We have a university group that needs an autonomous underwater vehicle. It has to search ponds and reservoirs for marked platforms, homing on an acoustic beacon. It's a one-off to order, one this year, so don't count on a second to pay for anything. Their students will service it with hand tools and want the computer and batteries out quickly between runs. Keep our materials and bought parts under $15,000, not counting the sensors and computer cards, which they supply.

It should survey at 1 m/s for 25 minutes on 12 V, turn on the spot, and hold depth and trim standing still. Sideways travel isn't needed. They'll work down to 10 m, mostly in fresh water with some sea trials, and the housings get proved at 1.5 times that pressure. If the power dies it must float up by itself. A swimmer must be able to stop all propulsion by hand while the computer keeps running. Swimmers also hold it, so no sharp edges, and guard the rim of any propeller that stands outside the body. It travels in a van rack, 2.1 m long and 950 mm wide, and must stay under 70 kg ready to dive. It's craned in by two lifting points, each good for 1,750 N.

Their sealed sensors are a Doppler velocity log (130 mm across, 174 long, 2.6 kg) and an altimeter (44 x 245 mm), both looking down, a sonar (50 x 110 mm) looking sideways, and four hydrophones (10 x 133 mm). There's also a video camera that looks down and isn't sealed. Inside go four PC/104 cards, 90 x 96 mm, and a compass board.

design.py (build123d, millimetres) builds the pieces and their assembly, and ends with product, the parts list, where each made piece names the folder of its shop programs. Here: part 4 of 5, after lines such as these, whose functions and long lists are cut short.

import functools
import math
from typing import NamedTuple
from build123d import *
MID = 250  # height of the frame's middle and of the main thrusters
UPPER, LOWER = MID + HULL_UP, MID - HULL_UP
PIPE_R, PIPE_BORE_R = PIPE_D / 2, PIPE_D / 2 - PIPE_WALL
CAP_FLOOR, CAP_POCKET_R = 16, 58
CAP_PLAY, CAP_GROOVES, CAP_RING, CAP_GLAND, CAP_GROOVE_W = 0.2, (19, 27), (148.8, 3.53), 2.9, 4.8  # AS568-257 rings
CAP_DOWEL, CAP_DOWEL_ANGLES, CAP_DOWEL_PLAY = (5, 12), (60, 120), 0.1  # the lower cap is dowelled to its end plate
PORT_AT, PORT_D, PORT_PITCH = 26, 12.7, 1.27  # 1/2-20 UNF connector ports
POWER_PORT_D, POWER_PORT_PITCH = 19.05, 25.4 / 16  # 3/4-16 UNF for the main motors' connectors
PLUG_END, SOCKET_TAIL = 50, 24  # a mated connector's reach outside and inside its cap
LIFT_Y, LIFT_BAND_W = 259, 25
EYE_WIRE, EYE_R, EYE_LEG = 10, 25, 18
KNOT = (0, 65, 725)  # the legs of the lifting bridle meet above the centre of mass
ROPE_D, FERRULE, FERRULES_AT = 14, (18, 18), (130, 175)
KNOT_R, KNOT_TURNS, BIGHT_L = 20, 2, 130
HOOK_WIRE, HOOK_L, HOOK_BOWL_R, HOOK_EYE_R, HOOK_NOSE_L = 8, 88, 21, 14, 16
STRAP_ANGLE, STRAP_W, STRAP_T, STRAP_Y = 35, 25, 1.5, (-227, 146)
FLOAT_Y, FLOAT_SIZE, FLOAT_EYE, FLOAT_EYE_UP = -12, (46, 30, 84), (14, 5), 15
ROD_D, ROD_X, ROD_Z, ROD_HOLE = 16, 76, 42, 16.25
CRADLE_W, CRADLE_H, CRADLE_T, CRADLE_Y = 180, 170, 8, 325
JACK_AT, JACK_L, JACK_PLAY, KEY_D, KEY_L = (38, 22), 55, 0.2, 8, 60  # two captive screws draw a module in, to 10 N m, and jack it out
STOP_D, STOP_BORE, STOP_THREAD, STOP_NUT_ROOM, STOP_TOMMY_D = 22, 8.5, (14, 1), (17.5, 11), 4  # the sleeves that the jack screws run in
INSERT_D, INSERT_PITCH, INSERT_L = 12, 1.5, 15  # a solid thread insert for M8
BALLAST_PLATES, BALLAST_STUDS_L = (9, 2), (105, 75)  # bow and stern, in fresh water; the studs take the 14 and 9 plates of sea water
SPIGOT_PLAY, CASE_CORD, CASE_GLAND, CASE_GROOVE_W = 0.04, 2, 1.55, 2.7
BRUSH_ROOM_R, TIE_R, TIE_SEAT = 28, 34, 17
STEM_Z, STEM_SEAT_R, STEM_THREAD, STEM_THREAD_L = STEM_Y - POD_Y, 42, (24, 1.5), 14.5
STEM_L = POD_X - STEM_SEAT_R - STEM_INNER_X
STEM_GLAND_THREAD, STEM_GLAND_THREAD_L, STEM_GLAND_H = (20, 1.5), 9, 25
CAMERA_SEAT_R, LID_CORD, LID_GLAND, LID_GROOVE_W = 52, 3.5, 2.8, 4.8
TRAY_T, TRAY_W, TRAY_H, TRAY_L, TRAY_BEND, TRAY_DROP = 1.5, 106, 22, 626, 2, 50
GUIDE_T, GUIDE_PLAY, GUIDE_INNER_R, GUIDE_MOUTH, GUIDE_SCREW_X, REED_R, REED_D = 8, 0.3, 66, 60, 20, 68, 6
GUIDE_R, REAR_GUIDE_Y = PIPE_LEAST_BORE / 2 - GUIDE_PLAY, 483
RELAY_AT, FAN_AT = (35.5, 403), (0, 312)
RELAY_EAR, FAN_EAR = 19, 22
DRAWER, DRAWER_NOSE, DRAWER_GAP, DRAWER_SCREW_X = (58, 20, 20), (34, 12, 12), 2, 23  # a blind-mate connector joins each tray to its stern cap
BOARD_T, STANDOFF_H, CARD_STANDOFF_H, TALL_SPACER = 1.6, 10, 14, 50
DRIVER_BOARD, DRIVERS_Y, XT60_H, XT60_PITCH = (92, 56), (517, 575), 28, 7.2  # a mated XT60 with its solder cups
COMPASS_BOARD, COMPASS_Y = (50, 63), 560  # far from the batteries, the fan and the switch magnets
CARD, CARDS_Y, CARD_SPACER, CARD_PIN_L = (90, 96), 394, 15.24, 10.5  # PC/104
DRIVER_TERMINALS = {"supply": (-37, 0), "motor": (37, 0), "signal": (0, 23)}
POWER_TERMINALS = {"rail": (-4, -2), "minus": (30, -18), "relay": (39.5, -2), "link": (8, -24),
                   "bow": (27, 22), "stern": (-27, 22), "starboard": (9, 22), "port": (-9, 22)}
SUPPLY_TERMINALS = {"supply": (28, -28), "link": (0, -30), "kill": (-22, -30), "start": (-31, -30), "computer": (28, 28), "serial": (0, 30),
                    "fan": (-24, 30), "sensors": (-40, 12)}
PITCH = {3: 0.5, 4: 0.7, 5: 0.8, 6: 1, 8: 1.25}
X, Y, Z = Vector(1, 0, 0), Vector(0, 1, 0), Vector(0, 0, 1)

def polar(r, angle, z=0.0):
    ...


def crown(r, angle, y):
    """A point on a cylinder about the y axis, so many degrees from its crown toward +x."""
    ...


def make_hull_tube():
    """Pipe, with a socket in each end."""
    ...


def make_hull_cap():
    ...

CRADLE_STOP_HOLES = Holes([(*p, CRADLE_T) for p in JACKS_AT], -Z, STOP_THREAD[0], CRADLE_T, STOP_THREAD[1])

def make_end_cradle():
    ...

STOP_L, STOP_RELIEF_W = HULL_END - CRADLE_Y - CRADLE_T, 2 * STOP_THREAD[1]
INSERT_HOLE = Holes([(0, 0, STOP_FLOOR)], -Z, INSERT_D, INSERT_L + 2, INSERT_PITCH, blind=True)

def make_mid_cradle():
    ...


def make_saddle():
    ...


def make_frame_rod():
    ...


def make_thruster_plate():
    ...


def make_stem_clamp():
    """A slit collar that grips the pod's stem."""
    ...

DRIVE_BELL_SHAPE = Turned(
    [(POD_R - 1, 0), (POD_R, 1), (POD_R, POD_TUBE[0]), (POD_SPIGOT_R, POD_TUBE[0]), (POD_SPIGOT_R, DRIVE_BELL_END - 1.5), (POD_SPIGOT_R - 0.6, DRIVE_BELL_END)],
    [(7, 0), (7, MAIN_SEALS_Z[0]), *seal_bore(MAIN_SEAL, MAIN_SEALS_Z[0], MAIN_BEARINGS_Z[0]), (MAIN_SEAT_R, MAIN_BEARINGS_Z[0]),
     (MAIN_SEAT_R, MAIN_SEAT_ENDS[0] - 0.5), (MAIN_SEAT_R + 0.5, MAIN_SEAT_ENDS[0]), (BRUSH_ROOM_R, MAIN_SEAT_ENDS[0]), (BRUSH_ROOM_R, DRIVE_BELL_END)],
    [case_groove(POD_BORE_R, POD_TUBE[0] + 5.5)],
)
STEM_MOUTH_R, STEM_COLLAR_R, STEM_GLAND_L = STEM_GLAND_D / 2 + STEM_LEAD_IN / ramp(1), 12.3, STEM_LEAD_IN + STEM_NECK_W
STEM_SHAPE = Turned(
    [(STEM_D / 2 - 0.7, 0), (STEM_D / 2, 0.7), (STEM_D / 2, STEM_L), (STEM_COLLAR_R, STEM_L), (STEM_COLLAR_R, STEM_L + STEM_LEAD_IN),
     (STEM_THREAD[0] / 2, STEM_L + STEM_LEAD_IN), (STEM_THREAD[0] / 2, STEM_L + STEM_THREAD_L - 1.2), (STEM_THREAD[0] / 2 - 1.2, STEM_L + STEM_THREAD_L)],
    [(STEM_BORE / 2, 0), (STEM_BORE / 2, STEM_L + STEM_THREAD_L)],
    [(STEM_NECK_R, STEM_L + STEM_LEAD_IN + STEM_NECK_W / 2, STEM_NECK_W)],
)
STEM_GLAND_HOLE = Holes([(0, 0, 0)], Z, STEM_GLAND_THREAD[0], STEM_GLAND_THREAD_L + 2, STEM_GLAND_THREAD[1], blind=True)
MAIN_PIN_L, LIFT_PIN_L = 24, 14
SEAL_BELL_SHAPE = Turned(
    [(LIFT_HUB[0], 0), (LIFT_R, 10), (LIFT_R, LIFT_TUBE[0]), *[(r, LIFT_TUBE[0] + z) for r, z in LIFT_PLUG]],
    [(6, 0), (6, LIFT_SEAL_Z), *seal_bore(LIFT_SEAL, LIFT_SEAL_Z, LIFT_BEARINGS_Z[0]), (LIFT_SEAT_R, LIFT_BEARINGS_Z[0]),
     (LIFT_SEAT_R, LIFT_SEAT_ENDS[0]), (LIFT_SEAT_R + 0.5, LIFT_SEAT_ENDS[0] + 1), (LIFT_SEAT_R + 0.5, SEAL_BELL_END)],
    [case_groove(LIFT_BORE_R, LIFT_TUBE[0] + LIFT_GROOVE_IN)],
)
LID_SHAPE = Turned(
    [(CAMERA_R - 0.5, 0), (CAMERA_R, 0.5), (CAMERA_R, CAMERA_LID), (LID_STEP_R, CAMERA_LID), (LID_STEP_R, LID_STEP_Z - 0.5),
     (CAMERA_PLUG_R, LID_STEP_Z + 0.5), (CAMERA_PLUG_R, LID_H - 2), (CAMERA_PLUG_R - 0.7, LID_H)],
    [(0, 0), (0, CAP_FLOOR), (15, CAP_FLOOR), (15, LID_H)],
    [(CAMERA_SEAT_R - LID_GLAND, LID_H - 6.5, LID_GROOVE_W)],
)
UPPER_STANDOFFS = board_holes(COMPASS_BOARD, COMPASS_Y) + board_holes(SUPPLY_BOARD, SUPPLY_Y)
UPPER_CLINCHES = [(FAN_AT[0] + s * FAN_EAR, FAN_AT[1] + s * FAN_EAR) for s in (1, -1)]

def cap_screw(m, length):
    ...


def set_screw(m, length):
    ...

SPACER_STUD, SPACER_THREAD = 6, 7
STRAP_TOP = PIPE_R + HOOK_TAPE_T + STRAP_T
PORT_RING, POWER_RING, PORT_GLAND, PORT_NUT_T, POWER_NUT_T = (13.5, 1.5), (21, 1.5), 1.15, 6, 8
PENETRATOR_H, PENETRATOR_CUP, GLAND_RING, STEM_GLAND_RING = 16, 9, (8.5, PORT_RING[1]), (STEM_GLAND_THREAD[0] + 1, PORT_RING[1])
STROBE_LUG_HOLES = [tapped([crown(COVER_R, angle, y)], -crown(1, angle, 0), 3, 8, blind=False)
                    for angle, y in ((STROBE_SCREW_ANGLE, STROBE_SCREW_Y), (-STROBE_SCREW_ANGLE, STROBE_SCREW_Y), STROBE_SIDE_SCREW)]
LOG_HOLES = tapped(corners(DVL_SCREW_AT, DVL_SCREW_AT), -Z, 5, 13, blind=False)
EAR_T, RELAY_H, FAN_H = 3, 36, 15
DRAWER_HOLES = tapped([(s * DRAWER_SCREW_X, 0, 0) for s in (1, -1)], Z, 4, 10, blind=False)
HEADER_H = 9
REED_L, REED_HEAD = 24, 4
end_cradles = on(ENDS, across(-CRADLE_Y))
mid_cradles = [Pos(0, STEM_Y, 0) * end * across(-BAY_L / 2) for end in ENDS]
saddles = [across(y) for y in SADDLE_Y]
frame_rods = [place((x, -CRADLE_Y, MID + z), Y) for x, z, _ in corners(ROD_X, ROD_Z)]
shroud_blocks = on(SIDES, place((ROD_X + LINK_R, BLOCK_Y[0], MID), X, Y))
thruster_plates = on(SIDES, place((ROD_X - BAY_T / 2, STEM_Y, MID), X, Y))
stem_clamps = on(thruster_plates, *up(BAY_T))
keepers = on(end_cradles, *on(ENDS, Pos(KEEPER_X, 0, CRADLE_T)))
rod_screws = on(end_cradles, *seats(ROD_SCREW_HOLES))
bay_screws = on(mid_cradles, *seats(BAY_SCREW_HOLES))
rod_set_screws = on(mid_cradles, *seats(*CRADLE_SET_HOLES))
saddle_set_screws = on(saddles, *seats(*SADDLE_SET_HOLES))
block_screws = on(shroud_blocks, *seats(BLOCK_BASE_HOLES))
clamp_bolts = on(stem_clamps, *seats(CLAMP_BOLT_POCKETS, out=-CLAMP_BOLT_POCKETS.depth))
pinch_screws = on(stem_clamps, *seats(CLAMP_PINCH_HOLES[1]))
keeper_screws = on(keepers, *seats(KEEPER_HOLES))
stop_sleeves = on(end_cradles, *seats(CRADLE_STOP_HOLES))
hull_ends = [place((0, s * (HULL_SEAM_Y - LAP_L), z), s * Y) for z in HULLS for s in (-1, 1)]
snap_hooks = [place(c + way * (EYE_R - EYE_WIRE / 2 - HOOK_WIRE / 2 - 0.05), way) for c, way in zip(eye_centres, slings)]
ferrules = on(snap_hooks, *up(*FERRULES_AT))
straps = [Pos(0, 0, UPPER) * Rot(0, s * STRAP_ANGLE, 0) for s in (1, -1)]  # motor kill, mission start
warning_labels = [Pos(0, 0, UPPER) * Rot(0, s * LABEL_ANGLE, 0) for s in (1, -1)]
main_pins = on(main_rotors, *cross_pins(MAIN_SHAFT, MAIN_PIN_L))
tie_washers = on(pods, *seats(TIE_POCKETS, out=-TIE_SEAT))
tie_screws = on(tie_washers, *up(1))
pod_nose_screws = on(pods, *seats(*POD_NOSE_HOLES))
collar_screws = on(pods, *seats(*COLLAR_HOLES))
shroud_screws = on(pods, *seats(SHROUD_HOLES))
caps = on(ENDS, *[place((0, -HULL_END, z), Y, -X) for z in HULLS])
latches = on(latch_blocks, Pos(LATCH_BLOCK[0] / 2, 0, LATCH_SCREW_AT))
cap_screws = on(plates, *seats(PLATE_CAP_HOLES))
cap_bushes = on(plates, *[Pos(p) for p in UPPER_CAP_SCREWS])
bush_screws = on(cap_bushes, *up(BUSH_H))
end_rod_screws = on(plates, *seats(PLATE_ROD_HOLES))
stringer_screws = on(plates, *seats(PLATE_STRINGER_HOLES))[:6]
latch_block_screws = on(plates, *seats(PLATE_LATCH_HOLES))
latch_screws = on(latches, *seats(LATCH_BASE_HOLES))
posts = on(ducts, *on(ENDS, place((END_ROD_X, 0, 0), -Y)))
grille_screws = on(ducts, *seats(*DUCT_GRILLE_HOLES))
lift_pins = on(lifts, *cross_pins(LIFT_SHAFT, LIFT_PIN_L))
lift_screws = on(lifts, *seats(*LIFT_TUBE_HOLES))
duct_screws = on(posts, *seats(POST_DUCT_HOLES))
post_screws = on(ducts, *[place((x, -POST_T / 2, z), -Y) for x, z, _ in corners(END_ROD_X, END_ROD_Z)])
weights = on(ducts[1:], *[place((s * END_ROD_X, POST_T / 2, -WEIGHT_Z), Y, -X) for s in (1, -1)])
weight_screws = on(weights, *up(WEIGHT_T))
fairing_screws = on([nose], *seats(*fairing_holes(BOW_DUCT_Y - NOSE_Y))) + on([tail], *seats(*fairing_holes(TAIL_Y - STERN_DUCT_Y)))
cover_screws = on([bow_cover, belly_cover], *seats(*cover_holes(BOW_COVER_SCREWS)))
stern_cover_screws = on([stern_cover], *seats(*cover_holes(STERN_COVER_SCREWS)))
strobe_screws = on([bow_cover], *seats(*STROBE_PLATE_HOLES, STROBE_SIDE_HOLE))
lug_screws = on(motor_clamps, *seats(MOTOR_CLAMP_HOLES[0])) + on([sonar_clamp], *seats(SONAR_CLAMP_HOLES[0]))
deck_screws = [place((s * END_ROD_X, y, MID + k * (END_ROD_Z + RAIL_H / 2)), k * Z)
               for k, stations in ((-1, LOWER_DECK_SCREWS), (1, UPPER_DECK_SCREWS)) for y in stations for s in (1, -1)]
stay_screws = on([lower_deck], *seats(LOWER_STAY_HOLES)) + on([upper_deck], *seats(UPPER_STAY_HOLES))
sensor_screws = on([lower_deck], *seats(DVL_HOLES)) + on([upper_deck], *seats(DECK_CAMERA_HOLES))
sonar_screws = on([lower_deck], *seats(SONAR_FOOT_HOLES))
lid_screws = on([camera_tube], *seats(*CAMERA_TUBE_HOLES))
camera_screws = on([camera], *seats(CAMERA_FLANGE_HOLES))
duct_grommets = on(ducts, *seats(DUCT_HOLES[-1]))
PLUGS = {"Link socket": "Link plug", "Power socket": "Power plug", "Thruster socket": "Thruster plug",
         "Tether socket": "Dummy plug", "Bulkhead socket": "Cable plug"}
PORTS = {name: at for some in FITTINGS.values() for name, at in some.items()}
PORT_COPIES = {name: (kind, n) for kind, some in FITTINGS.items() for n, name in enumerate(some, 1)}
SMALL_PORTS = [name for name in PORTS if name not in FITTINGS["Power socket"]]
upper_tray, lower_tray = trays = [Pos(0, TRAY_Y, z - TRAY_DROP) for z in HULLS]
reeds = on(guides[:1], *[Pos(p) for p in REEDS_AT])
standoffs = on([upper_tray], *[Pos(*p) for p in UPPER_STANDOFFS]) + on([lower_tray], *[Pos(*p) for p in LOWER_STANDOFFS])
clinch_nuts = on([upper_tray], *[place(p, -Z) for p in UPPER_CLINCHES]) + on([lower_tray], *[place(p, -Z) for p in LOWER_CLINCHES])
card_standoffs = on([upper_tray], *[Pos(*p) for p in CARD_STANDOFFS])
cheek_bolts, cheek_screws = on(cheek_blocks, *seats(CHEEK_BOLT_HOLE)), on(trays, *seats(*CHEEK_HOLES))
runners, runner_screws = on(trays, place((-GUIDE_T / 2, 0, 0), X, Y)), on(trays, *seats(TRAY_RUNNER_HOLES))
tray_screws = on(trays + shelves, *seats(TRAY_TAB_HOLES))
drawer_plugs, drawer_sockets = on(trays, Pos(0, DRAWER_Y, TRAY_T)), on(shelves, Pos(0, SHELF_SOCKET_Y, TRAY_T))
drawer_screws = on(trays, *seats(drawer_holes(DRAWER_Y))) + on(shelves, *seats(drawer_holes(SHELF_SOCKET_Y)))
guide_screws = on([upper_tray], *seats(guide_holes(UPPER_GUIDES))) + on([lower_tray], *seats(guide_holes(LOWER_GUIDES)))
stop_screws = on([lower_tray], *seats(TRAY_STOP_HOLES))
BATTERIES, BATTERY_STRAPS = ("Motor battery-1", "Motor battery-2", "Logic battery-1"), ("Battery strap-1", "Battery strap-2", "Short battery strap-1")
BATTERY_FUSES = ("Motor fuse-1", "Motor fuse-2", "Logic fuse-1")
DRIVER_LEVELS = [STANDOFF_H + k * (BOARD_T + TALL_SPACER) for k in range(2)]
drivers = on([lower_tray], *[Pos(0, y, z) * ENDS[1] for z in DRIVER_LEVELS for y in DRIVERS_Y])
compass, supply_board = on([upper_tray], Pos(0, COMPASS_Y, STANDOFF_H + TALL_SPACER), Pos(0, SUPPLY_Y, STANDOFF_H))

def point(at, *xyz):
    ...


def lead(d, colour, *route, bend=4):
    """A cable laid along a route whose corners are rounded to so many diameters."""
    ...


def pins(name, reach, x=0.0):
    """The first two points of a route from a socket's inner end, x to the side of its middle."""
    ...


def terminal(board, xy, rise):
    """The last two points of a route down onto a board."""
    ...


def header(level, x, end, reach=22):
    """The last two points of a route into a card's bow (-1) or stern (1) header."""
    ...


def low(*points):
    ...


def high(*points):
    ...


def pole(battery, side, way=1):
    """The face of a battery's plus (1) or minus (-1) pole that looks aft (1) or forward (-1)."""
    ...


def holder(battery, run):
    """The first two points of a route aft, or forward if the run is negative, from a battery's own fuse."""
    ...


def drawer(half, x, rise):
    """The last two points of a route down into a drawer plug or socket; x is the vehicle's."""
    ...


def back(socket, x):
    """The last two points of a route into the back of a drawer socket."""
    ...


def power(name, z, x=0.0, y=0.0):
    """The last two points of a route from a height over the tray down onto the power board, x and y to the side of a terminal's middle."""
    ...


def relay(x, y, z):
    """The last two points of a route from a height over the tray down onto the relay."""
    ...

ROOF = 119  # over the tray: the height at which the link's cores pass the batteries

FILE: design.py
def battery_leads():
    """Each battery has its fuse beside its plus pole. Plus and minus are laced together, so that their fields cancel at the compass."""
    level, lane = 103, 5.5
    over = lambda *points: low(*[(x, y, level) for x, y in points])
    lanes = [POWER_TERMINALS["minus"][0] + lane * (k - 0.5) for k in range(4)]
    stubs = [(pole(k, 1, way), holder(k, -way)[0]) for k, way in enumerate((1, 1, -1))]
    return [
        *[lead(d, "red", start, Vector(start.X, end.Y, start.Z)) for (start, end), d in zip(stubs, (5, 5, 3))],
        lead(5, "red", *holder(0, 14), *over((-1, 130), (-1, 240), (lanes[2], 305)), *relay(lanes[2] - RELAY_AT[0], -8, level)),
        lead(5, "red", *holder(1, 18), *over((lanes[3], 300)), *relay(lanes[3] - RELAY_AT[0], -8, level)),
        lead(5, "black", pole(0, -1), *over((-22, 54), (-6.5, 85), (-6.5, 242), (lanes[1], 307)), *power("minus", level, lane / 2)),
        lead(5, "black", pole(1, -1), *over((-22, 205), (-12, 228), (-12, 244), (lanes[0], 309)), *power("minus", level, -lane / 2)),
        lead(6, "red", *relay(0, 8, 58)[::-1], *power("rail", 58), bend=3.05),
        lead(4, "grey", *relay(8, 8, 52)[::-1], *power("relay", 52), bend=3.05),  # the coil's two cores, and 1.5 mm2 for the precharge
        # The logic battery: plus through the main switch to the link, minus to the stud
        lead(3, "red", *holder(2, -8), *low((15, 300, 109), (15, 275, ROOF), (15, 17, ROOF), (15, 17, 24)), *pins("switch", 14)[::-1], bend=3.05),
        lead(3, "red", *pins("switch", 14, 3.5), *pins("lower link", 14, 3.5)[::-1], bend=3.05),
        lead(3, "black", pole(2, -1), pole(2, -1) + Y * 26, *power("minus", 107, 0, 5), bend=3.05),
    ]


def lower_leads():
    """Power runs in pairs of single cores, twisted together: 4 mm2 (4 across) for a main motor and 1.5 mm2 (3 across) for a vertical one."""
    supply, motor, signal = (DRIVER_TERMINALS[k] for k in ("supply", "motor", "signal"))
    bow, stern, starboard, port = drivers
    plug_half, socket, gap = drawer_plugs[1], drawer_sockets[1], REAR_GUIDE_Y + 1
    between, above = DRIVER_LEVELS[0] + BOARD_T + XT60_H + 10, DRIVER_LEVELS[1] + BOARD_T + XT60_H + 13
    lift = lambda board, z: z - (board.position - lower_tray.position).Z - BOARD_T
    down_to_drawer = lambda x, z: drawer(plug_half, x, z - TRAY_T - DRAWER[2])
    from_link = lambda x, y: [*pins("lower link", 15), *low((x, 10, ROOF), (x, y, ROOF))]
    leads = []
    for s, colour in ((1, "red"), (-1, "black")):
        onto = lambda board, at, z: terminal(board, (at[0], at[1] - s * XT60_PITCH / 2), lift(board, z))
        out_of = lambda name, z: power(name, z, -s * XT60_PITCH / 2)[::-1]
        leads += [
            lead(4, colour, *out_of("starboard", above), *onto(starboard, supply, above), bend=3.05),
            lead(4, colour, *out_of("port", above + 5), *low(*[(20 - 2.5 * s, y, above + 5) for y in (495, 548)]), *onto(port, supply, above + 5), bend=3.05),
            lead(3, colour, *out_of("bow", between), *onto(bow, supply, between), bend=3.05),
            lead(3, colour, *out_of("stern", between - 4), *onto(stern, supply, between - 4), bend=3.05),
            lead(4, colour, *onto(starboard, motor, above + 5)[::-1], *low((-22 - 2.2 * s, 545, above + 5)), *down_to_drawer(-9 - 2.2 * s, above + 5), bend=3.05),
            lead(4, colour, *onto(port, motor, above)[::-1], *down_to_drawer(-17.7 - 2.6 * s, above), bend=3.05),
            lead(3, colour, *onto(stern, motor, between)[::-1], *down_to_drawer(-25.5 - 1.6 * s, between), bend=3.05),
            lead(3, colour, *pins("bow thruster", 15, 1.5 * s), *low(*[(-17 + 1.5 * s, y, z) for y, z in ((12, ROOF), (gap, ROOF), (gap, between))]),
                 *onto(bow, motor, between), bend=3.05),
            *[lead(4, colour, *pins(name, 36, 2 * s), drawer(socket, x + 2 * s, 0)[1]) for name, x in (("port", PORT_AT - 2), ("starboard", 2 - PORT_AT))],
            lead(3, colour, *pins("stern thruster", 10, 1.5 * s), *back(socket, -20 + 1.5 * s)),
        ]
    # The link socket's sixteen cores: logic plus from the main switch; minus, stop loop and motor rail's voltage to the power board; three to each driver
    return leads + [
        lead(4, "black", *from_link(8, 380), *power("link", ROOF), bend=3.05),
        *[lead(3, "grey", *from_link(x, y), *terminal(board, signal, lift(board, ROOF))) for board, x, y in ((starboard, 0, 470), (port, 4, 536))],
        lead(3, "grey", *from_link(-8, gap + 2), *low((-8, gap + 2, 56)), *terminal(bow, signal, lift(bow, 36)), bend=3.05),
        lead(3, "grey", *from_link(-4, gap + 3), *low((-4, gap + 3, between + 3)), *terminal(stern, signal, lift(stern, between + 3)), bend=3.05),
    ]


def upper_leads():
    def onto(name, rise):
        return terminal(supply_board, SUPPLY_TERMINALS[name], rise)

    def compass_header(x):
        return [point(compass, x, -COMPASS_BOARD[1] / 2 - out, BOARD_T + HEADER_H / 2) for out in (0, 15)]

    plug_half, socket = drawer_plugs[0], drawer_sockets[0]
    return [
        lead(4, "black", *pins("upper link", 30), *high((36, 150, 44)), *onto("supply", 32)),
        lead(5, "grey", *pins("upper link", 25), *high((20, 150, 50)), *onto("link", 38)),
        lead(5, "blue", *pins("tether", 60), *high((-20, 150, 70), (-20, 290, 70)), *header(3, -20, -1)),
        *[lead(3, "black", *[point(at, 0, 0, -REED_HEAD - out) for out in (0, 14)], *onto(name, 40)) for at, name in zip(reeds, ("kill", "start"))],
        lead(3, "grey", *pins("pressure", 30), *high((12, 150, 76), (12, 270, 76)), *header(1, 16, -1)),
        lead(3, "black", *pins("pressure", 40), *high((-30, 150, 56)), *onto("sensors", 34)),
        lead(4, "black", *onto("computer", 59)[::-1], *header(3, 20, -1)),
        lead(3, "grey", *onto("serial", 25)[::-1], *header(1, 4, -1)),
        lead(3, "black", *onto("fan", 30)[::-1], *high((-8, FAN_AT[1] - FAN_EAR + 1, 41.6), (-8, FAN_AT[1] - FAN_EAR + 1, TRAY_T + FAN_H)), bend=3.05),
        lead(3, "grey", *compass_header(0), *header(1, 0, 1)),
        lead(3, "black", *compass_header(-8), *high((-54, 455, 62), (-54, 305, 62)), *onto("sensors", 50)),
        *[lead(4, "black", *pins(name, 36), drawer(socket, x, 0)[1]) for name, x in (("camera", PORT_AT), ("log", -PORT_AT))],
        *[lead(4, "black", *pins(name, 10), *back(socket, x)) for name, x in (("sonars", 20), ("hydrophones", -20))],
        lead(3, "black", *drawer(plug_half, -27, 28)[::-1], *high((-30, 520, 50), (-54, 460, 54), (-54, 305, 54)), *onto("sensors", 42)),
        lead(4, "black", *drawer(plug_half, 12, 32)[::-1], *header(2, 12, 1, 60)),
        *[lead(4, "black", *drawer(plug_half, x, 15.5)[::-1], *header(1, x, 1, 60)) for x in (-6, 6)],
        lead(4, "grey", *drawer(plug_half, -12, 16)[::-1], *high((-12, 500, 37.5)), *header(0, -12, 1, 20)),
    ]


def cords():
    """The lifting bridle with its knot and eyes, the float's tie, the pull cords of the two magnets, and a lanyard tied to the bow eye."""
    hull = lambda r, angle, y: crown(PIPE_R + r, angle, y) + Z * UPPER
    bow_leg, stern_leg = [[point(hook, 0, 0, z) for z in (FERRULES_AT[0], FERRULES_AT[1] + 2 * FERRULE[1])] for hook in snap_hooks]
    bight = [Vector(KNOT) + Vector(0, s * y, z) for s in (-1, 1) for y, z in ((ROPE_D / 2, -ROPE_D), (ROPE_D, BIGHT_L))[::-s]]
    turns = [Vector(KNOT) + polar(KNOT_R, a, ROPE_D * (a / 360 - KNOT_TURNS / 2)) for a in range(0, 360 * KNOT_TURNS + 1, 45)]
    eye = [(2, FERRULES_AT[0] - FERRULE[1] / 2), (12, HOOK_L + HOOK_EYE_R + 4), (12, HOOK_L + 2)]
    tie = [(FLOAT_Y - FLOAT_SIZE[2], 2), (FLOAT_Y - FLOAT_SIZE[2] / 2 - 10, FLOAT_EYE_UP), (FLOAT_Y + FLOAT_SIZE[2] / 2, FLOAT_EYE_UP)]
    return [
        lead(ROPE_D, "blue", *bow_leg, *bight, *stern_leg[::-1], bend=1.2),
        lead(ROPE_D, "blue", *turns),
        *[lead(ROPE_D - 4, "blue", *[point(hook, 0, s * y, z) for s in (1, -1) for y, z in eye[::s]]) for hook in snap_hooks],
        *[lead(4, "black", *[point(straps[0], x, y, STRAP_TOP + z) for y, z in tie]) for x in (-4, 0, 4)],
        *[lead(4, colour, point(at, 0, STRAP_Y[0], STRAP_TOP), hull(4, s * STRAP_ANGLE, -241), hull(11, s * 18, -240),
               hull(16, s * 4, EYE_R - LIFT_Y)) for at, s, colour in zip(straps, (1, -1), ("red", "green"))],
        lead(7, "white", hull(18, -3, EYE_R - LIFT_Y), hull(14, -32, -228), hull(14, -62, -275), hull(14, -92, -288), (-ROD_X - 10, -288, MID + ROD_Z + 20),
             (-ROD_X - 3, -288, MID + ROD_Z + 7.5)),
    ]


# ---------------------------------------------------------------- Order of assembly
def named(name, *numbers):
    return [f"{name}-{n}" for n in numbers]


def batch(k, size):
    """The numbers of the k-th lot of so many copies, k counted from 0."""
    return range(k * size + 1, (k + 1) * size + 1)


def put(copies, way=None, travel=0):
    step = {"put": [copies] if isinstance(copies, str) else copies}
    return step if way is None else {**step, "from": [round(v, 4) for v in way], "travel": travel}


def laid(copy, how="wound"):
    return {"put": [copy], "in_place": how}


def axis_of(at):
    return Plane(at).z_dir


def fitted(name, places, numbers, travel):
    """Steps that bring copies in along their own axes; those that come the same way share a step."""
    ways = {}
    for n in numbers:
        ways.setdefault(tuple(round(v, 4) + 0 for v in axis_of(places[n - 1])), []).append(n)
    return [put(named(name, *some), way, travel) for way, some in ways.items()]


def group(name, steps, way, travel):
    return [{"group": name, "steps": steps}, put("@" + name, way, travel)]


def eye_steps(n):
    eye = [put(f"Lift eye-{n}"), {"put": [f"Snap hook-{n}"], "along": f"Lift eye-{n}"}, put(f"Eye base-{n}", -Z, 10)]
    return [*group(f"lift eye {n}", eye, Z, 20), laid(f"Lift band-{n}", "threaded")]


def frame_steps():
    bay = [put("Mid cradle-1"), put(named("Thruster plate", 1, 2), Y, 20), put("Mid cradle-2", Y, 20), *fitted("Bay screw", bay_screws, range(1, 9), 22)]
    return [
        put("End cradle-1"), put(named("Frame rod", 1, 2, 3, 4), Y, 20), *fitted("Rod screw", rod_screws, batch(0, 4), 22),
        put("Saddle-1", Y, 580), put(named("Shroud link", 1, 3), Y, 540), put(named("Shroud link", 2, 4), Y, 480),
        *group("thruster bay", bay, Y, 310), put("Saddle-2", Y, 60),
        put("End cradle-2", Y, 20), *fitted("Rod screw", rod_screws, batch(1, 4), 22), *fitted("Rod set screw", rod_set_screws, range(1, 9), 8),
        *fitted("Saddle set screw", saddle_set_screws, range(1, 9), 8), *[laid(strip) for strip in named("Edge strip", 1, 2)],
        *[step for n, at in enumerate(stop_sleeves, 1)
          for step in group(f"stop {n}", [put(f"Stop sleeve-{n}"), put(f"Jack insert-{n}", axis_of(at), 30)], axis_of(at), 12)],
        *fitted("Latch keeper", keepers, range(1, 5), 20), *fitted("Keeper screw", keeper_screws, range(1, 9), 12),
        *fitted("Shroud block", shroud_blocks, (1, 2), 20), *fitted("Block screw", block_screws, range(1, 9), 18),
        *fitted("Stem clamp", stem_clamps, (1, 2), 20), *fitted("Clamp bolt", clamp_bolts, range(1, 7), 38),
    ]


def hull_steps():
    """The pods' leads are laid aft through the open frame before the hulls go on."""
    steps = [put("Mid foam-1", Z, 140)]
    for k, (name, way) in enumerate((("upper hull", Z), ("lower hull", -Z))):
        steps += group(name, [put(f"Hull tube-{k + 1}"), *fitted("Hull end", hull_ends, batch(k, 2), 30)], way, 100)
    return [*steps, *[laid(band) for band in named("Hull band", 1, 2, 3, 4)], *eye_steps(1), *eye_steps(2)]


def bearing(name, n, way, travel):
    return put([f"{name} inner ring-{n}", f"{name} outer ring-{n}"], way, travel)


SHROUDS = ("Shroud-1", "Starboard shroud-1")


def pod_steps(k):
    n, side, out = k + 1, ("port", "starboard")[k], X * (1 - 2 * k)
    first, second = batch(k, 2)
    drive_bell = [put(f"Drive bell-{n}"), put(f"Main seal-{first}", Y, 40), put(f"Main seal-{second}", Y, 35), laid(f"Pod O-ring-{first}", "opened")]
    brush_bell = [put(f"Brush bell-{n}"), put(f"Main spring-{n}", -Y, 62), laid(f"Pod O-ring-{second}", "opened")]
    stem = [put(f"Stem-{n}"), laid(f"Stem O-ring-{n}", "opened"), put(f"Stem gland O-ring-{n}", -out, 5), put(f"Stem gland-{n}", -out, 12)]
    shroud = [put(f"Shroud collar-{n}"), put(named("Strut", *batch(k, 4)), -Y, 100), put(SHROUDS[k], -Y, 70), put(f"Shroud band-{n}", Y, 80)]
    pod = [
        put(f"Main shaft-{n}"), put([f"Main field-{n}", f"Main armature-{n}"], Y, 150), *fitted("Main pin", main_pins, [second], 26),
        bearing("Main", first, -Y, 80), bearing("Main", second, Y, 12), put(f"Magnet tube-{n}", Y, 150),
        *group(f"{side} drive bell", drive_bell, -Y, 95), *group(f"{side} brush bell", brush_bell, Y, 60),
        *fitted("Tie washer", tie_washers, batch(k, 2), 10), *fitted("Tie screw", tie_screws, batch(k, 2), 140),
        *group(f"{side} bullet end", [put(f"Pod nose-{n}"), laid(f"Pod foam-{n}", "poured")], Y, 110),
        *fitted("Pod nose screw", pod_nose_screws, batch(k, 2), 14), *group(f"{side} stem", stem, -out, 20),
        *group(f"{side} shroud", shroud, -Y, 120), *fitted("Collar set screw", collar_screws, batch(k, 4), 8),
        *fitted("Main pin", main_pins, [first], 26), put(f"Main propeller-{n}", -Y, 110), put(f"Main washer-{n}", -Y, 25), put(f"Main nut-{n}", -Y, 25),
    ]
    return [*group(f"{side} thruster", pod, out, 60), *fitted("Pinch screw", pinch_screws, [n], 45), laid(f"Clamp band-{n}"),
            *fitted("Shroud screw", shroud_screws, batch(k, 2), 14)]


def duct_steps(k):
    n, end = k + 1, ("bow", "stern")[k]
    first, second = batch(k, 2)
    seal_bell = [put(f"Seal bell-{n}"), put(f"Lift seal-{n}", Z, 36), laid(f"Lift O-ring-{first}", "opened")]
    lead_bell = [
        put(f"Lead bell-{n}"), put(f"Lift spring-{n}", -Z, 10), laid(f"Lift O-ring-{second}", "opened"),
        put(f"Gland O-ring-{n}", Z, 5), put(f"Penetrator-{n}", Z, 10),
    ]
    motor = [
        put(f"Lift shaft-{n}"), put([f"Lift field-{n}", f"Lift armature-{n}"], Z, 90), *fitted("Lift pin", lift_pins, [second], 16),
        bearing("Lift", first, -Z, 50), bearing("Lift", second, Z, 10), put(f"Lift tube-{n}", Z, 110),
        *group(f"{end} seal bell", seal_bell, -Z, 70), *group(f"{end} lead bell", lead_bell, Z, 22),
        put(f"Motor clamp-{first}", Z, 65), put(f"Motor clamp-{second}", -Z, 90), *fitted("Lug screw", lug_screws, batch(k, 2), 22),
        *fitted("Lift screw", lift_screws, batch(k, 6), 12), *fitted("Lift pin", lift_pins, [first], 16),
        put(f"Lift propeller-{n}", -Z, 32), put(f"Lift washer-{n}", -Z, 12), put(f"Lift nut-{n}", -Z, 12),
    ]
    steps = [put(f"{end.title()} duct-1"), *fitted("Duct grommet", duct_grommets, [n], 8), *group(f"{end} motor", motor, Z, 310),
             *[put(f"Post-{p}", Plane(posts[p - 1]).x_dir, 20) for p in (first, second)]]
    steps += fitted("Duct screw", duct_screws, batch(k, 4), 37)
    steps += [put(f"Duct grille-{first}", Z, 60), put(f"Duct grille-{second}", -Z, 60), *fitted("Grille screw", grille_screws, batch(k, 6), 14)]
    steps += [*fitted("Trim weight", weights, (1, 2), 20), *fitted("Weight screw", weight_screws, (1, 2), 27)] if k else [put("Bow foam-1", Y, 40)]
    return [*group(f"{end} duct", steps, Y * (2 * k - 1), 130), *fitted("Post screw", post_screws, batch(k, 4), 27)]


def port_pieces(names, what):
    """The O-rings or the nuts of these ports."""
    return [f"Port {what}-{SMALL_PORTS.index(name) + 1}" if name in SMALL_PORTS else f"Power {what}-{PORT_COPIES[name][1]}" for name in names]


def fitting_steps(names, out, nut_travel):
    fittings = ["{}-{}".format(*PORT_COPIES[name]) for name in names]
    return [put(port_pieces(names, "O-ring"), out, 5), put(fittings, out, 30), put(port_pieces(names, "nut"), -out, nut_travel)]


def plugs_of(names):
    return [f"{PLUGS[kind]}-{n}" for kind, n in map(PORT_COPIES.get, names) if kind in PLUGS]


def cap_ports(n):
    return [name for name, at in PORTS.items() if (at.position - caps[n - 1].position).length < CAP_POCKET_R]


CAPS = (*named("Hull cap", 1, 2, 3), "Power cap-1")


def cap_steps(n):
    out = -axis_of(caps[n - 1])
    steps = [put(CAPS[n - 1]), *[laid(ring, "opened") for ring in named("Cap O-ring", *batch(n - 1, 2))], *fitting_steps(cap_ports(n), out, 30)]
    return group(f"cap {n}", steps, -out, 45)


def ballast_steps(k):
    out, first = Y * (2 * k - 1), sum(BALLAST_PLATES[:k]) + 1
    stack = named("Ballast plate", *range(first, first + BALLAST_PLATES[k]))
    return [put(named(("Bow stud", "Stern stud")[k], 1, 2), out, 10), put(named("Stud nut", *batch(k, 2)), out, BALLAST_STUDS_L[k]),
            *[put(plate, out, BALLAST_STUDS_L[k]) for plate in stack], put(named("Ballast nut", *batch(k, 2)), out, BALLAST_STUDS_L[k])]


def plate_steps(k, rod, stringer, stringer_numbers):
    out = Y * (2 * k - 1)
    washers, nuts = named("Jack washer", *batch(k, 4)), named("Jack nut", *batch(k, 4))
    return [
        put(f"End plate-{k + 1}"), put([f"Key pin-{k + 1}", *named("Cap dowel", *batch(k, 2))], -out, 8),
        put(washers[::2], out, 5), put(named("Jack screw", *batch(k, 2)), out, JACK_L),
        *[put(some, -out, JACK_L) for some in (washers[1::2], nuts[::2], nuts[1::2])],
        put(named(rod, 1, 2, 3, 4), out, 20), *fitted("End rod screw", end_rod_screws, batch(k, 4), 22),
        put(named(stringer, *range(1, len(stringer_numbers) + 1)), out, 20), *fitted("Stringer screw", stringer_screws, stringer_numbers, 22),
        put(named("Latch block", *batch(k, 2)), out, 20), *fitted("Latch block screw", latch_block_screws, batch(k, 4), 18),
        *[step for n in batch(k, 2) for step in cap_steps(n)],
        *fitted("Cap screw", cap_screws, batch(k, 4), 18), *fitted("Cap bush", cap_bushes, batch(k, 4), 8), *fitted("Bush screw", bush_screws, batch(k, 4), 22),
        put([name for n in batch(k, 2) for name in plugs_of(cap_ports(n))], out, 20), *ballast_steps(k),
    ]


def tray_steps(k, name, standoff_copies, clinch_numbers, guide_numbers):
    blank = [put(name), put(standoff_copies, -Z, 16), put(named("Clinch nut", *clinch_numbers), -Z, 5)]
    return [
        put(named("Cheek block", *batch(k, 2)), Y, 20), *fitted("Cheek bolt", cheek_bolts, batch(k, 2), 27),
        *group(name[:-2].lower(), blank, Y, 30), *fitted("Tray screw", tray_screws, batch(k, 2), 14), *fitted("Cheek screw", cheek_screws, batch(k, 4), 14),
        *[{"put": [guide], "path": [[0, 0, -3], [0, TRAY_L, 0]]} for guide in named("Tray guide", *guide_numbers)],
        *fitted("Guide screw", guide_screws, [n for g in guide_numbers for n in batch(g - 1, 2)], 14),
        put(f"Tray runner-{k + 1}", -Z, 10), *fitted("Runner screw", runner_screws, batch(k, 2), 14),
        put(f"Drawer plug-{k + 1}", Z, 20), *fitted("Drawer screw", drawer_screws, batch(k, 2), 12),
    ]


def shelf_steps(k):
    shelf = [put(f"Socket shelf-{k + 1}"), put(f"Drawer socket-{k + 1}", Z, 20), *fitted("Drawer screw", drawer_screws, batch(k + 2, 2), 12)]
    return [*group(f"shelf {k + 1}", shelf, -Y, 20), *fitted("Tray screw", tray_screws, batch(k + 2, 2), 32)]


def bow_steps():
    stack = ("Sonar card-1", "Serial card-1", "Frame grabber-1", "Processor card-1")
    return [
        *plate_steps(0, "Bow rod", "Bow stringer", (1, 2, 3, 4)),
        *tray_steps(1, "Battery tray-1", named("Standoff", *range(9, 21)), (3,), (3,)),
        put("Battery stop-1", Z, 30), *fitted("Stop screw", stop_screws, (1, 2), 10), put("Relay-1", Z, 30), put("Ear screw-1", Z, 10),
        put("Power board-1", Z, 20), put(named("Board screw", *range(21, 25)), Z, 8),
        put(list(BATTERIES), Z, 90), *[laid(strap) for strap in BATTERY_STRAPS], put(list(BATTERY_FUSES), Z, 10),
        put(named("Driver board", 1, 2), Z, 20), put(named("Driver spacer", *range(1, 9)), Z, 10), put(named("Driver board", 3, 4), Z, 20),
        put(named("Board screw", *range(13, 21)), Z, 8),
        *tray_steps(0, "Computer tray-1", named("Standoff", *range(1, 9)) + named("Card standoff", 1, 2, 3, 4), (1, 2), (1, 2)),
        put(named("Reed switch", 1, 2), Y, 26), put(named("Compass spacer", 1, 2, 3, 4), Z, 10),
        put(["Compass-1", "Supply board-1", "Fan-1"], Z, 25), put(named("Fan screw", 1, 2), Z, 22),
        *[step for k, name in enumerate(stack) for step in (put(name, Z, 20), *([put(named("Card spacer", *batch(k, 4)), Z, 10)] if k < 3 else []))],
        put(named("Board screw", *range(1, 13)), Z, 8), *duct_steps(0),
    ]


def stern_steps():
    lid = [put("Camera lid-1"), laid("Lid O-ring-1", "opened"), *fitting_steps(["lid"], Z, 20)]
    housing = [
        put("Camera foot-1"), put("Camera window-1", -Z, 14), put("Camera-1", Z, 30), *fitted("Camera screw", camera_screws, (1, 2), 14),
        put("Camera tube-1", Z, 100), *group("camera lid", lid, Z, 30), *fitted("Lid screw", lid_screws, (1, 2, 3), 18),
        put("Altimeter-1", -Y, 30), *[laid(band) for band in named("Altimeter band", 1, 2)],
    ]
    sensors = [
        put("Lower deck-1"), put(named("Grommet", 2, 3, 4, 5), Z, 8), put("Sonar clamp-1", Z, 20), *fitted("Sonar screw", sonar_screws, (1, 2), 14),
        put(["Sonar-1", "Sonar face-1"], X, 90), *fitted("Lug screw", lug_screws, [5], 22),
        put("Velocity log-1", -Z, 30), *fitted("Sensor screw", sensor_screws, (1, 2, 3, 4), 18), put("Hydrophone amplifier-1", Z, 20),
        put(named("Hydrophone", 1, 2, 3, 4), -Z, 140), *[laid(band) for band in named("Log band", 1, 2)],
        put(named("Deck stay", 1, 2), Z, 20), *fitted("Stay screw", stay_screws, (1, 2), 18),
        *group("upper deck", [put("Upper deck-1"), put("Deck foam-1", -Z, 10), put("Grommet-1", Z, 8)], Z, 80),
        *fitted("Stay screw", stay_screws, (3, 4), 18),
        *group("camera", housing, -Z, 340), *fitted("Sensor screw", sensor_screws, (5, 6, 7), 18), put(plugs_of(["lid"]), Z, 14), put("Stern foam-1", Z, 20),
    ]
    return [
        *plate_steps(1, "Stern rail", "Stern stringer", (5, 6)), laid("Plate strip-1"),
        *shelf_steps(0), *shelf_steps(1),
        *group("sensors", sensors, Y, 420), *fitted("Deck screw", deck_screws, range(1, 9), 22), *duct_steps(1),
    ]


def closing_steps():
    cover = [put("Bow cover-1"), put("Strobe-1", -Z, 20), put("Strobe plate-1", Z, 10), *fitted("Strobe screw", strobe_screws, (1, 2, 3), 12)]
    kill = [put("Switch strap-1"), put(["Switch magnet-1", "Strap tab-1", "Float-1", "Strap buckle-1"], axis_of(straps[0]), 10)]
    start = [put("Switch strap-2"), put(["Switch magnet-2", "Strap tab-2"], axis_of(straps[1]), 10)]
    return [
        *[put(f"Draw latch-{n}", Plane(at).x_dir, 30) for n, at in enumerate(latches, 1)], *fitted("Latch screw", latch_screws, range(1, 9), 12),
        *group("bow cover", cover, Z, 100), put("Belly cover-1", -Z, 80), put("Stern cover-1", Z, 100),
        *fitted("Cover screw", cover_screws, range(1, 9), 14), *fitted("Stern cover screw", stern_cover_screws, range(1, 5), 14),
        *group("nose", [put("Nose-1"), laid("Nose foam-1", "poured")], -Y, 100), *group("tail", [put("Tail-1"), laid("Tail foam-1", "poured")], Y, 100),
        *fitted("Fairing screw", fairing_screws, range(1, 13), 12),
        *fitted("Warning label", warning_labels, (1, 2), 10),
        *fitted("Hook tape", straps, (1, 2), 10), *group("kill strap", kill, axis_of(straps[0]), 10), *group("start strap", start, axis_of(straps[1]), 10),
        *fitted("Rope ferrule", ferrules, (2, 1, 4, 3), 10),
    ]


# ---------------------------------------------------------------- Joins and pieces
def joins():
    some = []
    for k in (0, 1):
        n, pair = k + 1, list(batch(k, 2))
        some += [[f"Hull end-{b}", f"Hull tube-{n}", "glue"] for b in pair]  # solvent cement
        some += [[f"Hull band-{b}", f"Hull end-{b}", "clamp"] for b in pair]
        some += [[band, rod, "clamp"] for band in named("Hull band", *pair) for rod in named("Frame rod", *pair)]
        some += [[f"Lift eye-{n}", f"Eye base-{n}", "weld"], [f"Lift band-{n}", f"Eye base-{n}", "clamp"], [f"Lift band-{n}", f"Hull end-{n}", "clamp"],
                 [f"Snap hook-{n}", f"Lift eye-{n}", "linked"]]
        some += [[strut, other, "weld"] for strut in named("Strut", *batch(k, 4)) for other in (SHROUDS[k], f"Shroud collar-{n}")]  # TIG fillets
        some += [[f"Shroud band-{n}", SHROUDS[k], "weld"]]
        some += [[f"Stem clamp-{n}", f"Stem-{n}", "clamp"], [f"Key pin-{n}", f"End plate-{n}", "press"], [f"Lift seal-{n}", f"Seal bell-{n}", "press"]]
        some += [[seal, f"Drive bell-{n}", "press"] for seal in named("Main seal", *pair)]
        some += [[clamp, f"Lift tube-{n}", "clamp"] for clamp in named("Motor clamp", *pair)]
        some += [[pin, f"End plate-{n}", "press"] for pin in named("Cap dowel", *pair)] + [[f"Clamp band-{n}", f"Stem clamp-{n}", "clamp"]]
        for size, tube in (("Main", "Magnet tube"), ("Lift", "Lift tube")):
            some += [[f"{size} field-{n}", f"{tube}-{n}", "glue"]]
            some += [[f"{size} {piece}-{b}", f"{size} shaft-{n}", "press"] for piece in ("inner ring", "pin") for b in pair]
        some += [[f"Log band-{n}", held, "clamp"] for held in ("Velocity log-1", *named("Hydrophone", 1, 2, 3, 4))]
        some += [[f"Altimeter band-{n}", held, "clamp"] for held in ("Camera tube-1", "Altimeter-1")]
        some += [[f"Hook tape-{n}", "Hull tube-1", "glue"], [f"Switch magnet-{n}", f"Switch strap-{n}", "glue"], [f"Pod foam-{n}", f"Pod nose-{n}", "glue"]]
        some += [[f"Strap tab-{n}", f"Switch strap-{n}", "glue"], [f"Warning label-{n}", "Hull tube-1", "glue"]]
        some += [[f"Switch strap-{n}", f"Hook tape-{n}", "glue"]]  # hook and loop, which a swimmer peels off with the magnet
    some += [[f"Draw latch-{n}", f"Latch keeper-{n}", "clamp"] for n in range(1, 5)]
    some += [[strap, held, "tie"] for strap, battery in zip(BATTERY_STRAPS, BATTERIES) for held in (battery, "Battery tray-1")]
    some += [[name, battery, "glue"] for name, battery in zip(BATTERY_FUSES, BATTERIES)]  # on a hook-and-loop pad
    some += [[f"Standoff-{n}", "Computer tray-1" if n <= len(UPPER_STANDOFFS) else "Battery tray-1", "press"] for n in range(1, len(standoffs) + 1)]
    some += [[f"Card standoff-{n}", "Computer tray-1", "press"] for n in range(1, len(card_standoffs) + 1)]
    some += [[f"Clinch nut-{n}", "Computer tray-1" if n <= len(UPPER_CLINCHES) else "Battery tray-1", "press"] for n in range(1, len(clinch_nuts) + 1)]
    some += [[f"Grommet-{n}", wall, "press"] for n, wall in enumerate(["Upper deck-1", *4 * ["Lower deck-1"]], 1)]
    some += [[f"Duct grommet-{n}", wall, "press"] for n, wall in enumerate(["Bow duct-1", "Stern duct-1"], 1)]
    some += [["Edge strip-1", "Mid cradle-2", "press"], ["Edge strip-2", "End cradle-2", "press"], ["Plate strip-1", "End plate-2", "press"]]
    some += [["Float-1", "Switch strap-1", "tie"]]  # by the cord through its eye
    some += [["Strap buckle-1", "Switch strap-1", "glue"]]
    some += [["Sonar clamp-1", "Sonar-1", "clamp"], ["Bow foam-1", "Bow duct-1", "glue"], ["Stern foam-1", "Upper deck-1", "glue"],
             ["Deck foam-1", "Upper deck-1", "glue"], ["Nose foam-1", "Nose-1", "glue"], ["Tail foam-1", "Tail-1", "glue"],
             ["Hydrophone amplifier-1", "Lower deck-1", "glue"]]
    return some + [["Camera foot-1", "Camera tube-1", "glue"], ["Camera window-1", "Camera foot-1", "glue"]]


def rotor(size, k):
    singles = [f"{size} {piece}-{k + 1}" for piece in ("shaft", "armature", "propeller", "washer", "nut")]
    return singles + named(f"{size} pin", *batch(k, 2)) + named(f"{size} inner ring", *batch(k, 2))


def made(material, finish, *names):
    return {name: {"folder": name.lower().replace(" ", "_"), "material": material, "finish": finish} for name in names}


def standard(size, *names, finish="stainless steel"):
    return {name: {"bought": size, "finish": finish, **({"material": finish} if finish == "stainless steel" else {})} for name in names}


def unit(name, material, finish, grams, *threads):
    return {"bought": name, "material": material, "finish": finish, "grams": grams, **({"threads": list(threads)} if threads else {})}


def strap_unit(name, material, finish, grams):
    return {**unit(name, material, finish, grams), "flexible": True}


def thread(male, d, pitch, start, end):
    return {"male": male, "d": d, "pitch": pitch, "from": [round(v, 3) for v in start], "to": [round(v, 3) for v in end]}


def threads_of(*groups):
    return [thread(False, h.d, h.pitch, Vector(p), Vector(p) + h.along * h.depth) for h in groups for p in h.points]


def spacer_unit(length, grams):
    ends = thread(True, 3, PITCH[3], (0, 0, 0), (0, 0, -SPACER_STUD)), thread(False, 3, PITCH[3], (0, 0, length), (0, 0, length - SPACER_THREAD))
    return unit(f"hexagon spacer M3 x {length}, male and female", "brass", "brass", grams, *ends)


PORT_THREAD, POWER_THREAD = [thread(True, *size, (0, 0, 0), (0, 0, -SOCKET_TAIL)) for size in ((PORT_D, PORT_PITCH), (POWER_PORT_D, POWER_PORT_PITCH))]

LID_RING, POD_RING, LIFT_RING, STEM_RING = [
    (round(2 * shape.grooves[0][0], 1), cord)
    for shape, cord in ((LID_SHAPE, LID_CORD), (DRIVE_BELL_SHAPE, CASE_CORD), (SEAL_BELL_SHAPE, CASE_CORD), (STEM_SHAPE, CASE_CORD))
]
MAIN_MOTOR_NAME = "frameless permanent-magnet DC motor 12 V 20 A 240 W, 82 mm, with brush gear"
LIFT_MOTOR_NAME = "frameless permanent-magnet DC motor 12 V 5 A 60 W, 42 mm, with brush gear"
CONTACTS = {"Link socket": "16 contacts 5 A", "Thruster socket": "4 contacts 10 A, two to a pole",
            "Tether socket": "8 contacts for Ethernet", "Bulkhead socket": "10 contacts 5 A"}
CONNECTORS = {kind: f"wet-mate bulkhead connector 1/2-20 UNF, {contacts}, with keyed plug and locking sleeve" for kind, contacts in CONTACTS.items()}
POWER_NAME = "wet-mate high-power bulkhead connector 3/4-16 UNF, 2 contacts 50 A, with keyed right-angle plug and locking sleeve"
DRAWER_NAME = "floating blind-mate drawer connector, 6 power contacts 35 A and 24 signal contacts"
SONAR_NAME = "side-looking sonar 12 V 3 W, 50 mm"

PIECES = {
    **made("PVC", "#8b8f94 plastic", "Hull tube", "Hull end"),
    **made("PVC", "#55595e plastic", "Hull cap", "Power cap"),
    **made("PVC", "black plastic", "Bow duct", "Stern duct", "Camera foot", "Camera lid"),
    **made("PVC", "white plastic", "Camera tube"),
    **made("ABS", "white plastic", "Bow cover", "Stern cover"),
    **made("ABS", "#262626 plastic", "Belly cover", "Strobe plate"),
    **made("PA12", "#262626 paint", "Nose", "Tail"),
    **made("PA12", "#3a4149 paint", "Pod nose"),
    **made("PA12", "black plastic", "Main propeller", "Lift propeller", "Duct grille"),
    # The four cut floats are rigid closed-cell polyurethane buoyancy board, 150 g a litre, rated for 50 m of water or more
    **made("foam", "#e2b4c4 foam", "Bow foam"),
    **made("foam", "#3c434c foam", "Stern foam", "Deck foam", "Mid foam"),
    **made("acetal (POM)", "black plastic", "Saddle"),
    **made("acetal (POM)", "white plastic", "Tray guide", "Tray runner", "Battery stop"),
    **made("aluminium 6061-T6", "aluminium", "End cradle", "Mid cradle", "Frame rod", "Shroud link", "Shroud block", "Thruster plate", "Stem clamp", "Stem",
           "Shroud collar", "End plate", "Latch block", "Bow rod", "Stern rail", "Post", "Bow stringer", "Stern stringer", "Motor clamp",
           "Lower deck", "Upper deck", "Deck stay", "Sonar clamp", "Cheek block", "Stop sleeve", "Cap bush"),
    **made("aluminium 6061-T6", "#2c3036 paint", "Drive bell", "Brush bell", "Seal bell", "Lead bell"),
    **made("aluminium 5052-H32", "aluminium", "Shroud", "Starboard shroud", "Shroud band", "Strut", "Battery tray", "Computer tray", "Socket shelf"),
    **made("mild steel S235", "#2c3036 paint", "Magnet tube", "Lift tube", "Ballast plate"),
    **made("stainless steel 316", "stainless steel", "Main shaft", "Lift shaft", "Lift eye", "Eye base", "Latch keeper"),
    **made("FR4", "green plastic", "Driver board", "Power board", "Supply board"),
    **standard("ISO4762 M6x20", "Rod screw"),
    **standard("ISO4762 M6x30", "Pinch screw"),
    **standard("ISO4762 M5x12", "Cheek screw"),
    **standard("ISO4762 M5x16", "Cap screw", "Latch block screw", "Sensor screw"),
    **standard("ISO4762 M5x20", "Bay screw", "Bush screw"),
    **standard("ISO4762 M5x25", "Post screw", "Weight screw", "Cheek bolt"),
    **standard("ISO4762 M5x30", "Clamp bolt"),
    **standard("ISO4762 M5x120", "Tie screw"),
    **standard("ISO4762 M4x8", "Ear screw", "Stop screw"),
    **standard("ISO4762 M4x10", "Keeper screw", "Drawer screw"),
    **standard("ISO4762 M4x12", "Tray screw", "Guide screw", "Runner screw", "Camera screw"),
    **standard("ISO4762 M4x16", "Block screw", "Stay screw", "Lug screw"),
    **standard("ISO4762 M4x20", "Deck screw", "Fan screw"),
    **standard("ISO4762 M3x6", "Board screw"),
    **standard("ISO7380 M5x12", "Shroud screw"),
    **standard("ISO7380 M4x10", "Latch screw", "Fairing screw"),
    **standard("ISO7380 M4x12", "Cover screw", "Pod nose screw"),
    **standard("ISO7380 M4x12", "Stern cover screw", finish="white paint"),
    **standard("ISO7380 M4x16", "Lid screw"),
    **standard("ISO7380 M3x10", "Lift screw", "Strobe screw"),
    **standard("ISO10642 M5x20", "End rod screw", "Stringer screw"),
    **standard("ISO10642 M4x12", "Sonar screw", "Grille screw"),
    **standard("ISO10642 M4x35", "Duct screw"),
    **standard("ISO4026 M4x6", "Rod set screw"),
    **standard("ISO4026 M3x6", "Saddle set screw"),
    **standard("ISO4026 M4x5", "Collar set screw"),
    **standard("ISO7040 M8", "Main nut"),
    **standard("ISO7040 M6", "Ballast nut"),
    **standard("ISO7040 M5", "Lift nut"),
    **standard("ISO4032 M6", "Stud nut"),
    **standard(f"ROD M6x{BALLAST_STUDS_L[0]}", "Bow stud"),
    **standard(f"ROD M6x{BALLAST_STUDS_L[1]}", "Stern stud"),
    **standard("ISO2338 {}x{}".format(*CAP_DOWEL), "Cap dowel"),
    **standard(f"ISO4017 M8x{JACK_L}", "Jack screw"),
    **standard("ISO4035 M8", "Jack nut"),
    **standard(f"ISO2338 {KEY_D}x{KEY_L}", "Key pin"),
    **standard("ISO7089 M8", "Main washer", "Jack washer"),
    **standard("ISO7089 M5", "Lift washer"),
    **standard(f"ISO2338 3x{MAIN_PIN_L}", "Main pin"),
    **standard(f"ISO2338 2x{LIFT_PIN_L}", "Lift pin"),
    **standard("BEARING 6000", "Main inner ring", "Main outer ring", finish="steel"),
    **standard("BEARING 626", "Lift inner ring", "Lift outer ring", finish="steel"),
    **standard("CLINCH M4", "Clinch nut"),
    **standard(f"STANDOFF M3x{STANDOFF_H}", "Standoff"),
    **standard(f"STANDOFF M3x{CARD_STANDOFF_H}", "Card standoff"),
    **{name: {"bought": "ORING {:g}x{:g}".format(*size), "material": "rubber NBR", "finish": "black rubber"}
       for name, size in (("Cap O-ring", CAP_RING), ("Lid O-ring", LID_RING), ("Pod O-ring", POD_RING), ("Lift O-ring", LIFT_RING), ("Stem O-ring", STEM_RING),
                          ("Port O-ring", PORT_RING), ("Power O-ring", POWER_RING), ("Gland O-ring", GLAND_RING), ("Stem gland O-ring", STEM_GLAND_RING))},
    "Main field": unit(MAIN_MOTOR_NAME, "ferrite", "dark grey plastic", 760),
    "Main armature": unit(MAIN_MOTOR_NAME, "steel", "copper", 1150),
    "Lift field": unit(LIFT_MOTOR_NAME, "ferrite", "dark grey plastic", 130),
    "Lift armature": unit(LIFT_MOTOR_NAME, "steel", "copper", 190),
    "Main seal": unit("rotary shaft lip seal 10 x 22 x 7 NBR, for 3 bar", "rubber NBR", "black rubber", 4),
    "Lift seal": unit("rotary shaft lip seal 6 x 16 x 7 NBR, for 3 bar", "rubber NBR", "black rubber", 2),
    "Main spring": strap_unit("nested wave spring for a 26 mm bearing bore, 21 x 25.5, 4.2 free, 160 N at 2.8", "stainless steel", "stainless steel", 1),
    "Lift spring": strap_unit("wave spring for a 19 mm bearing bore, 14 x 18.5, 2.3 free, 50 N at 1.6", "stainless steel", "stainless steel", 0.3),
    "Jack insert": unit("solid thread insert M8 in M12 x 1.5, 15 long, of galling-resistant stainless", "stainless steel", "stainless steel", 6,
                        thread(True, INSERT_D, INSERT_PITCH, (0, 0, INSERT_L), (0, 0, 0)), thread(False, 8, PITCH[8], (0, 0, INSERT_L), (0, 0, 0))),
    "Tie washer": unit("bonded seal M5, 5.7 x 10 x 1, stainless ring with NBR lip", "stainless steel", "stainless steel", 0.4),
    "Stem gland": unit("cable gland M20 x 1.5 for 8 to 13 mm, IP68 to 5 bar, with strain relief", "brass", "nickel", 38,
                       thread(True, *STEM_GLAND_THREAD, (0, 0, 0), (0, 0, -STEM_GLAND_THREAD_L))),
    "Grommet": unit("split push-in grommet for a 10 mm hole, NBR", "rubber NBR", "black rubber", 0.5),
    "Duct grommet": unit("split push-in grommet for a 22 mm hole, NBR", "rubber NBR", "black rubber", 3),
    **{name: unit("grommet strip for 6 to 8 mm plate, NBR", "rubber NBR", "black rubber", 4) for name in ("Edge strip", "Plate strip")},
    "Penetrator": unit("potted cable gland M8 for 8 mm cable, with O-ring", "aluminium", "aluminium", 5, thread(True, 8, PITCH[8], (0, 0, 0), (0, 0, -8))),
    "Hull band": strap_unit("worm-drive hose clamp 13 mm, 170 to 200", "stainless steel", "stainless steel", 62),
    "Lift band": strap_unit("heavy worm-drive band clamp 25 mm, 160 to 180", "stainless steel", "stainless steel", 120),
    "Clamp band": strap_unit("worm-drive hose clamp 8 mm, 60 to 80", "stainless steel", "stainless steel", 18),
    "Log band": strap_unit("worm-drive hose clamp 13 mm, 130 to 150", "stainless steel", "stainless steel", 50),
    "Altimeter band": strap_unit("worm-drive hose clamp 13 mm, 120 to 140", "stainless steel", "stainless steel", 48),
    "Battery strap": strap_unit("hook-and-loop cinch strap 25 x 500", "webbing", "black fabric", 12),
    "Short battery strap": strap_unit("hook-and-loop cinch strap 20 x 450", "webbing", "black fabric", 9),
    "Warning label": unit("self-adhesive vinyl label 25 x 120, printed PULL OFF STOP MAGNET BEFORE HOLDING RING", "PVC", "#e8c81c plastic", 2),
    "Hook tape": unit("self-adhesive hook tape 25 mm", "webbing", "black fabric", 5),
    "Switch strap": unit("loop-backed webbing 25 mm", "webbing", "black fabric", 9),
    "Strap tab": unit("self-adhesive cloth tape 25 mm, in several plies", "webbing", "#7c8690 fabric", 4),
    "Switch magnet": unit("sealed bar magnet 15 x 36", "ferrite", "dark grey plastic", 28),
    **{name: unit("two-part polyurethane resin that foams to 130 g a litre, closed-cell", "polyurethane resin", "#d8cfa8 foam", grams)
       for name, grams in (("Pod foam", 35), ("Nose foam", 296), ("Tail foam", 134))},
    "Float": unit("foam key float", "foam", "#f2dc1e plastic", 12),
    "Strap buckle": unit("strap buckle 25 mm", "PA6", "black plastic", 9),
    "Draw latch": unit("adjustable over-centre draw latch clamp 1500 N, with safety catch", "stainless steel", "stainless steel", 55),
    "Snap hook": unit("snap hook with eye, 8 mm, 3 kN", "stainless steel", "stainless steel", 95),
    "Rope ferrule": unit("swaged rope ferrule for 14 mm", "aluminium", "#8c8f93 paint", 5),
    **{kind: unit(name, "brass", "brass", 52, PORT_THREAD) for kind, name in CONNECTORS.items()},
    **{PLUGS[kind]: unit(name, "rubber CR", "black rubber", 14) for kind, name in CONNECTORS.items()},
    "Power socket": unit(POWER_NAME, "brass", "brass", 170, POWER_THREAD),
    "Power plug": unit(POWER_NAME, "rubber CR", "black rubber", 70),
    "Power nut": unit("thin nut 3/4-16 UNF", "brass", "brass", 28, thread(False, POWER_PORT_D, POWER_PORT_PITCH, (0, 0, 0), (0, 0, POWER_NUT_T))),
    "Main switch": unit("sealed on-off rotary switch 12 V 5 A for underwater housings, 1/2-20 UNF", "aluminium", "black paint", 26, PORT_THREAD),
    "Relief valve": unit("pressure relief valve 1/2-20 UNF, opens at 0.15 bar", "aluminium", "aluminium", 20, PORT_THREAD),
    "Vent plug": unit("vent 1/2-20 UNF with screw-in plug", "aluminium", "aluminium", 14, PORT_THREAD),
    "Port nut": unit("thin nut 1/2-20 UNF", "brass", "brass", 9, thread(False, PORT_D, PORT_PITCH, (0, 0, 0), (0, 0, PORT_NUT_T))),
    "Pressure sensor": unit("absolute pressure sensor 0 to 3 bar 5 V, 1/2-20 UNF", "stainless steel", "stainless steel", 80, PORT_THREAD),
    "Strobe": unit("sealed recovery strobe with its own cell", "aluminium", "#a9a79c plastic", 95, *threads_of(*STROBE_LUG_HOLES)),
    "Velocity log": unit("Doppler velocity log 12 V 4 W, 130 mm", "acetal (POM)", "#242424 plastic", 2600, *threads_of(LOG_HOLES)),
    "Hydrophone": unit("hydrophone sensor 10 mm", "stainless steel", "#8c8880 plastic", 35),
    "Hydrophone amplifier": unit("potted four-channel hydrophone amplifier 12 V 0.3 W", "epoxy", "black plastic", 35),
    "Sonar": unit(SONAR_NAME, "aluminium", "aluminium", 330),
    "Sonar face": unit(SONAR_NAME, "polyurethane", "#e8c81c plastic", 4),
    "Altimeter": unit("sonar altimeter 12 V 1 W, 44 mm", "acetal (POM)", "black plastic", 520),
    "Camera": unit("CCD video camera 12 V 2 W with lens", "aluminium", "black paint", 190),
    "Camera window": unit("toughened glass disc 70 x 8", "glass", "clear", 77),
    "Trim weight": unit("coated lead trim weight 95 g", "lead", "#a8703c paint", 95),
    "Motor battery": unit("sealed lead-acid battery 12 V 12 Ah", "ABS", "dark grey plastic", 3600),
    "Logic battery": unit("sealed lead-acid battery 12 V 5 Ah", "ABS", "dark grey plastic", 1600),
    "Motor fuse": unit("in-line blade fuse holder with 40 A fuse", "PA6", "black plastic", 14),
    "Logic fuse": unit("in-line blade fuse holder with 5 A fuse", "PA6", "black plastic", 14),
    "Drawer plug": unit(DRAWER_NAME, "PBT-GF30", "black plastic", 40, *threads_of(DRAWER_HOLES)),
    "Drawer socket": unit(DRAWER_NAME, "PBT-GF30", "black plastic", 35, *threads_of(DRAWER_HOLES)),
    "Relay": unit("hermetically sealed relay 12 V 80 A, normally open", "PA6", "black plastic", 48),
    "Fan": unit("blower fan 12 V 1 W, 52 mm", "PBT-GF30", "black plastic", 28),
    "Reed switch": unit("reed switch 1 A 10 W, normally open, M6 barrel", "PA6", "black plastic", 3, thread(True, REED_D, PITCH[REED_D], (0, 0, 0), (0, 0, REED_L))),
    "Compass": unit("compass and inclinometer sensor module 5 V 0.1 W", "FR4", "green plastic", 45),
    "Processor card": unit("PC/104 processor card 5 V 7 W with flash disk and Ethernet", "FR4", "green plastic", 130),
    "Frame grabber": unit("PC/104 video frame grabber card 5 V 1.5 W", "FR4", "green plastic", 85),
    "Serial card": unit("PC/104 RS-232 and analogue card 5 V 1 W", "FR4", "green plastic", 85),
    "Sonar card": unit("PC/104 signal processor card 5 V 2 W", "FR4", "green plastic", 90),
    "Driver spacer": spacer_unit(TALL_SPACER, 10),
    "Compass spacer": spacer_unit(TALL_SPACER, 10),
    "Card spacer": spacer_unit(CARD_SPACER, 3),
}
PIECES["Stop sleeve"]["threads"] = [thread(True, *STOP_THREAD, (0, 0, -CRADLE_T), (0, 0, -STOP_RELIEF_W)), *threads_of(INSERT_HOLE)]
PIECES["End cradle"]["threads"] = threads_of(CRADLE_STOP_HOLES)
PIECES["Stem"]["threads"] = [thread(True, *STEM_THREAD, (0, 0, STEM_L + STEM_THREAD_L), (0, 0, STEM_L + STEM_GLAND_L)), *threads_of(STEM_GLAND_HOLE)]
PIECES["Brush bell"]["threads"] = [thread(False, *STEM_THREAD, (STEM_GLAND_L - STEM_SEAT_R, 0, STEM_Z), (-BRUSH_ROOM_R, 0, STEM_Z))]

if __name__ == "__main__":
    hull_tube, hull_cap, end_cradle, mid_cradle, saddle = make_hull_tube(), make_hull_cap(), make_end_cradle(), make_mid_cradle(), make_saddle()

    def copies(places, piece):
        return [at * piece for at in places]

    assembly = Compound(children=[
        *copies(end_cradles, end_cradle),  # End cradle
        *copies(mid_cradles, mid_cradle),  # Mid cradle
        *copies(saddles, saddle),  # Saddle
        *copies(frame_rods, make_frame_rod()),  # Frame rod
        *copies(rod_screws, cap_screw(6, 20)),  # Rod screw
        *copies(rod_set_screws, set_screw(4, 6)),  # Rod set screw
        *copies(saddle_set_screws, set_screw(3, 6)),  # Saddle set screw
        *copies(thruster_plates, make_thruster_plate()),  # Thruster plate
        *copies(bay_screws, cap_screw(5, 20)),  # Bay screw
        *copies(stem_clamps, make_stem_clamp()),  # Stem clamp
        *copies(clamp_bolts, cap_screw(5, 30)),  # Clamp bolt
        *copies(pinch_screws, cap_screw(6, 30)),  # Pinch screw
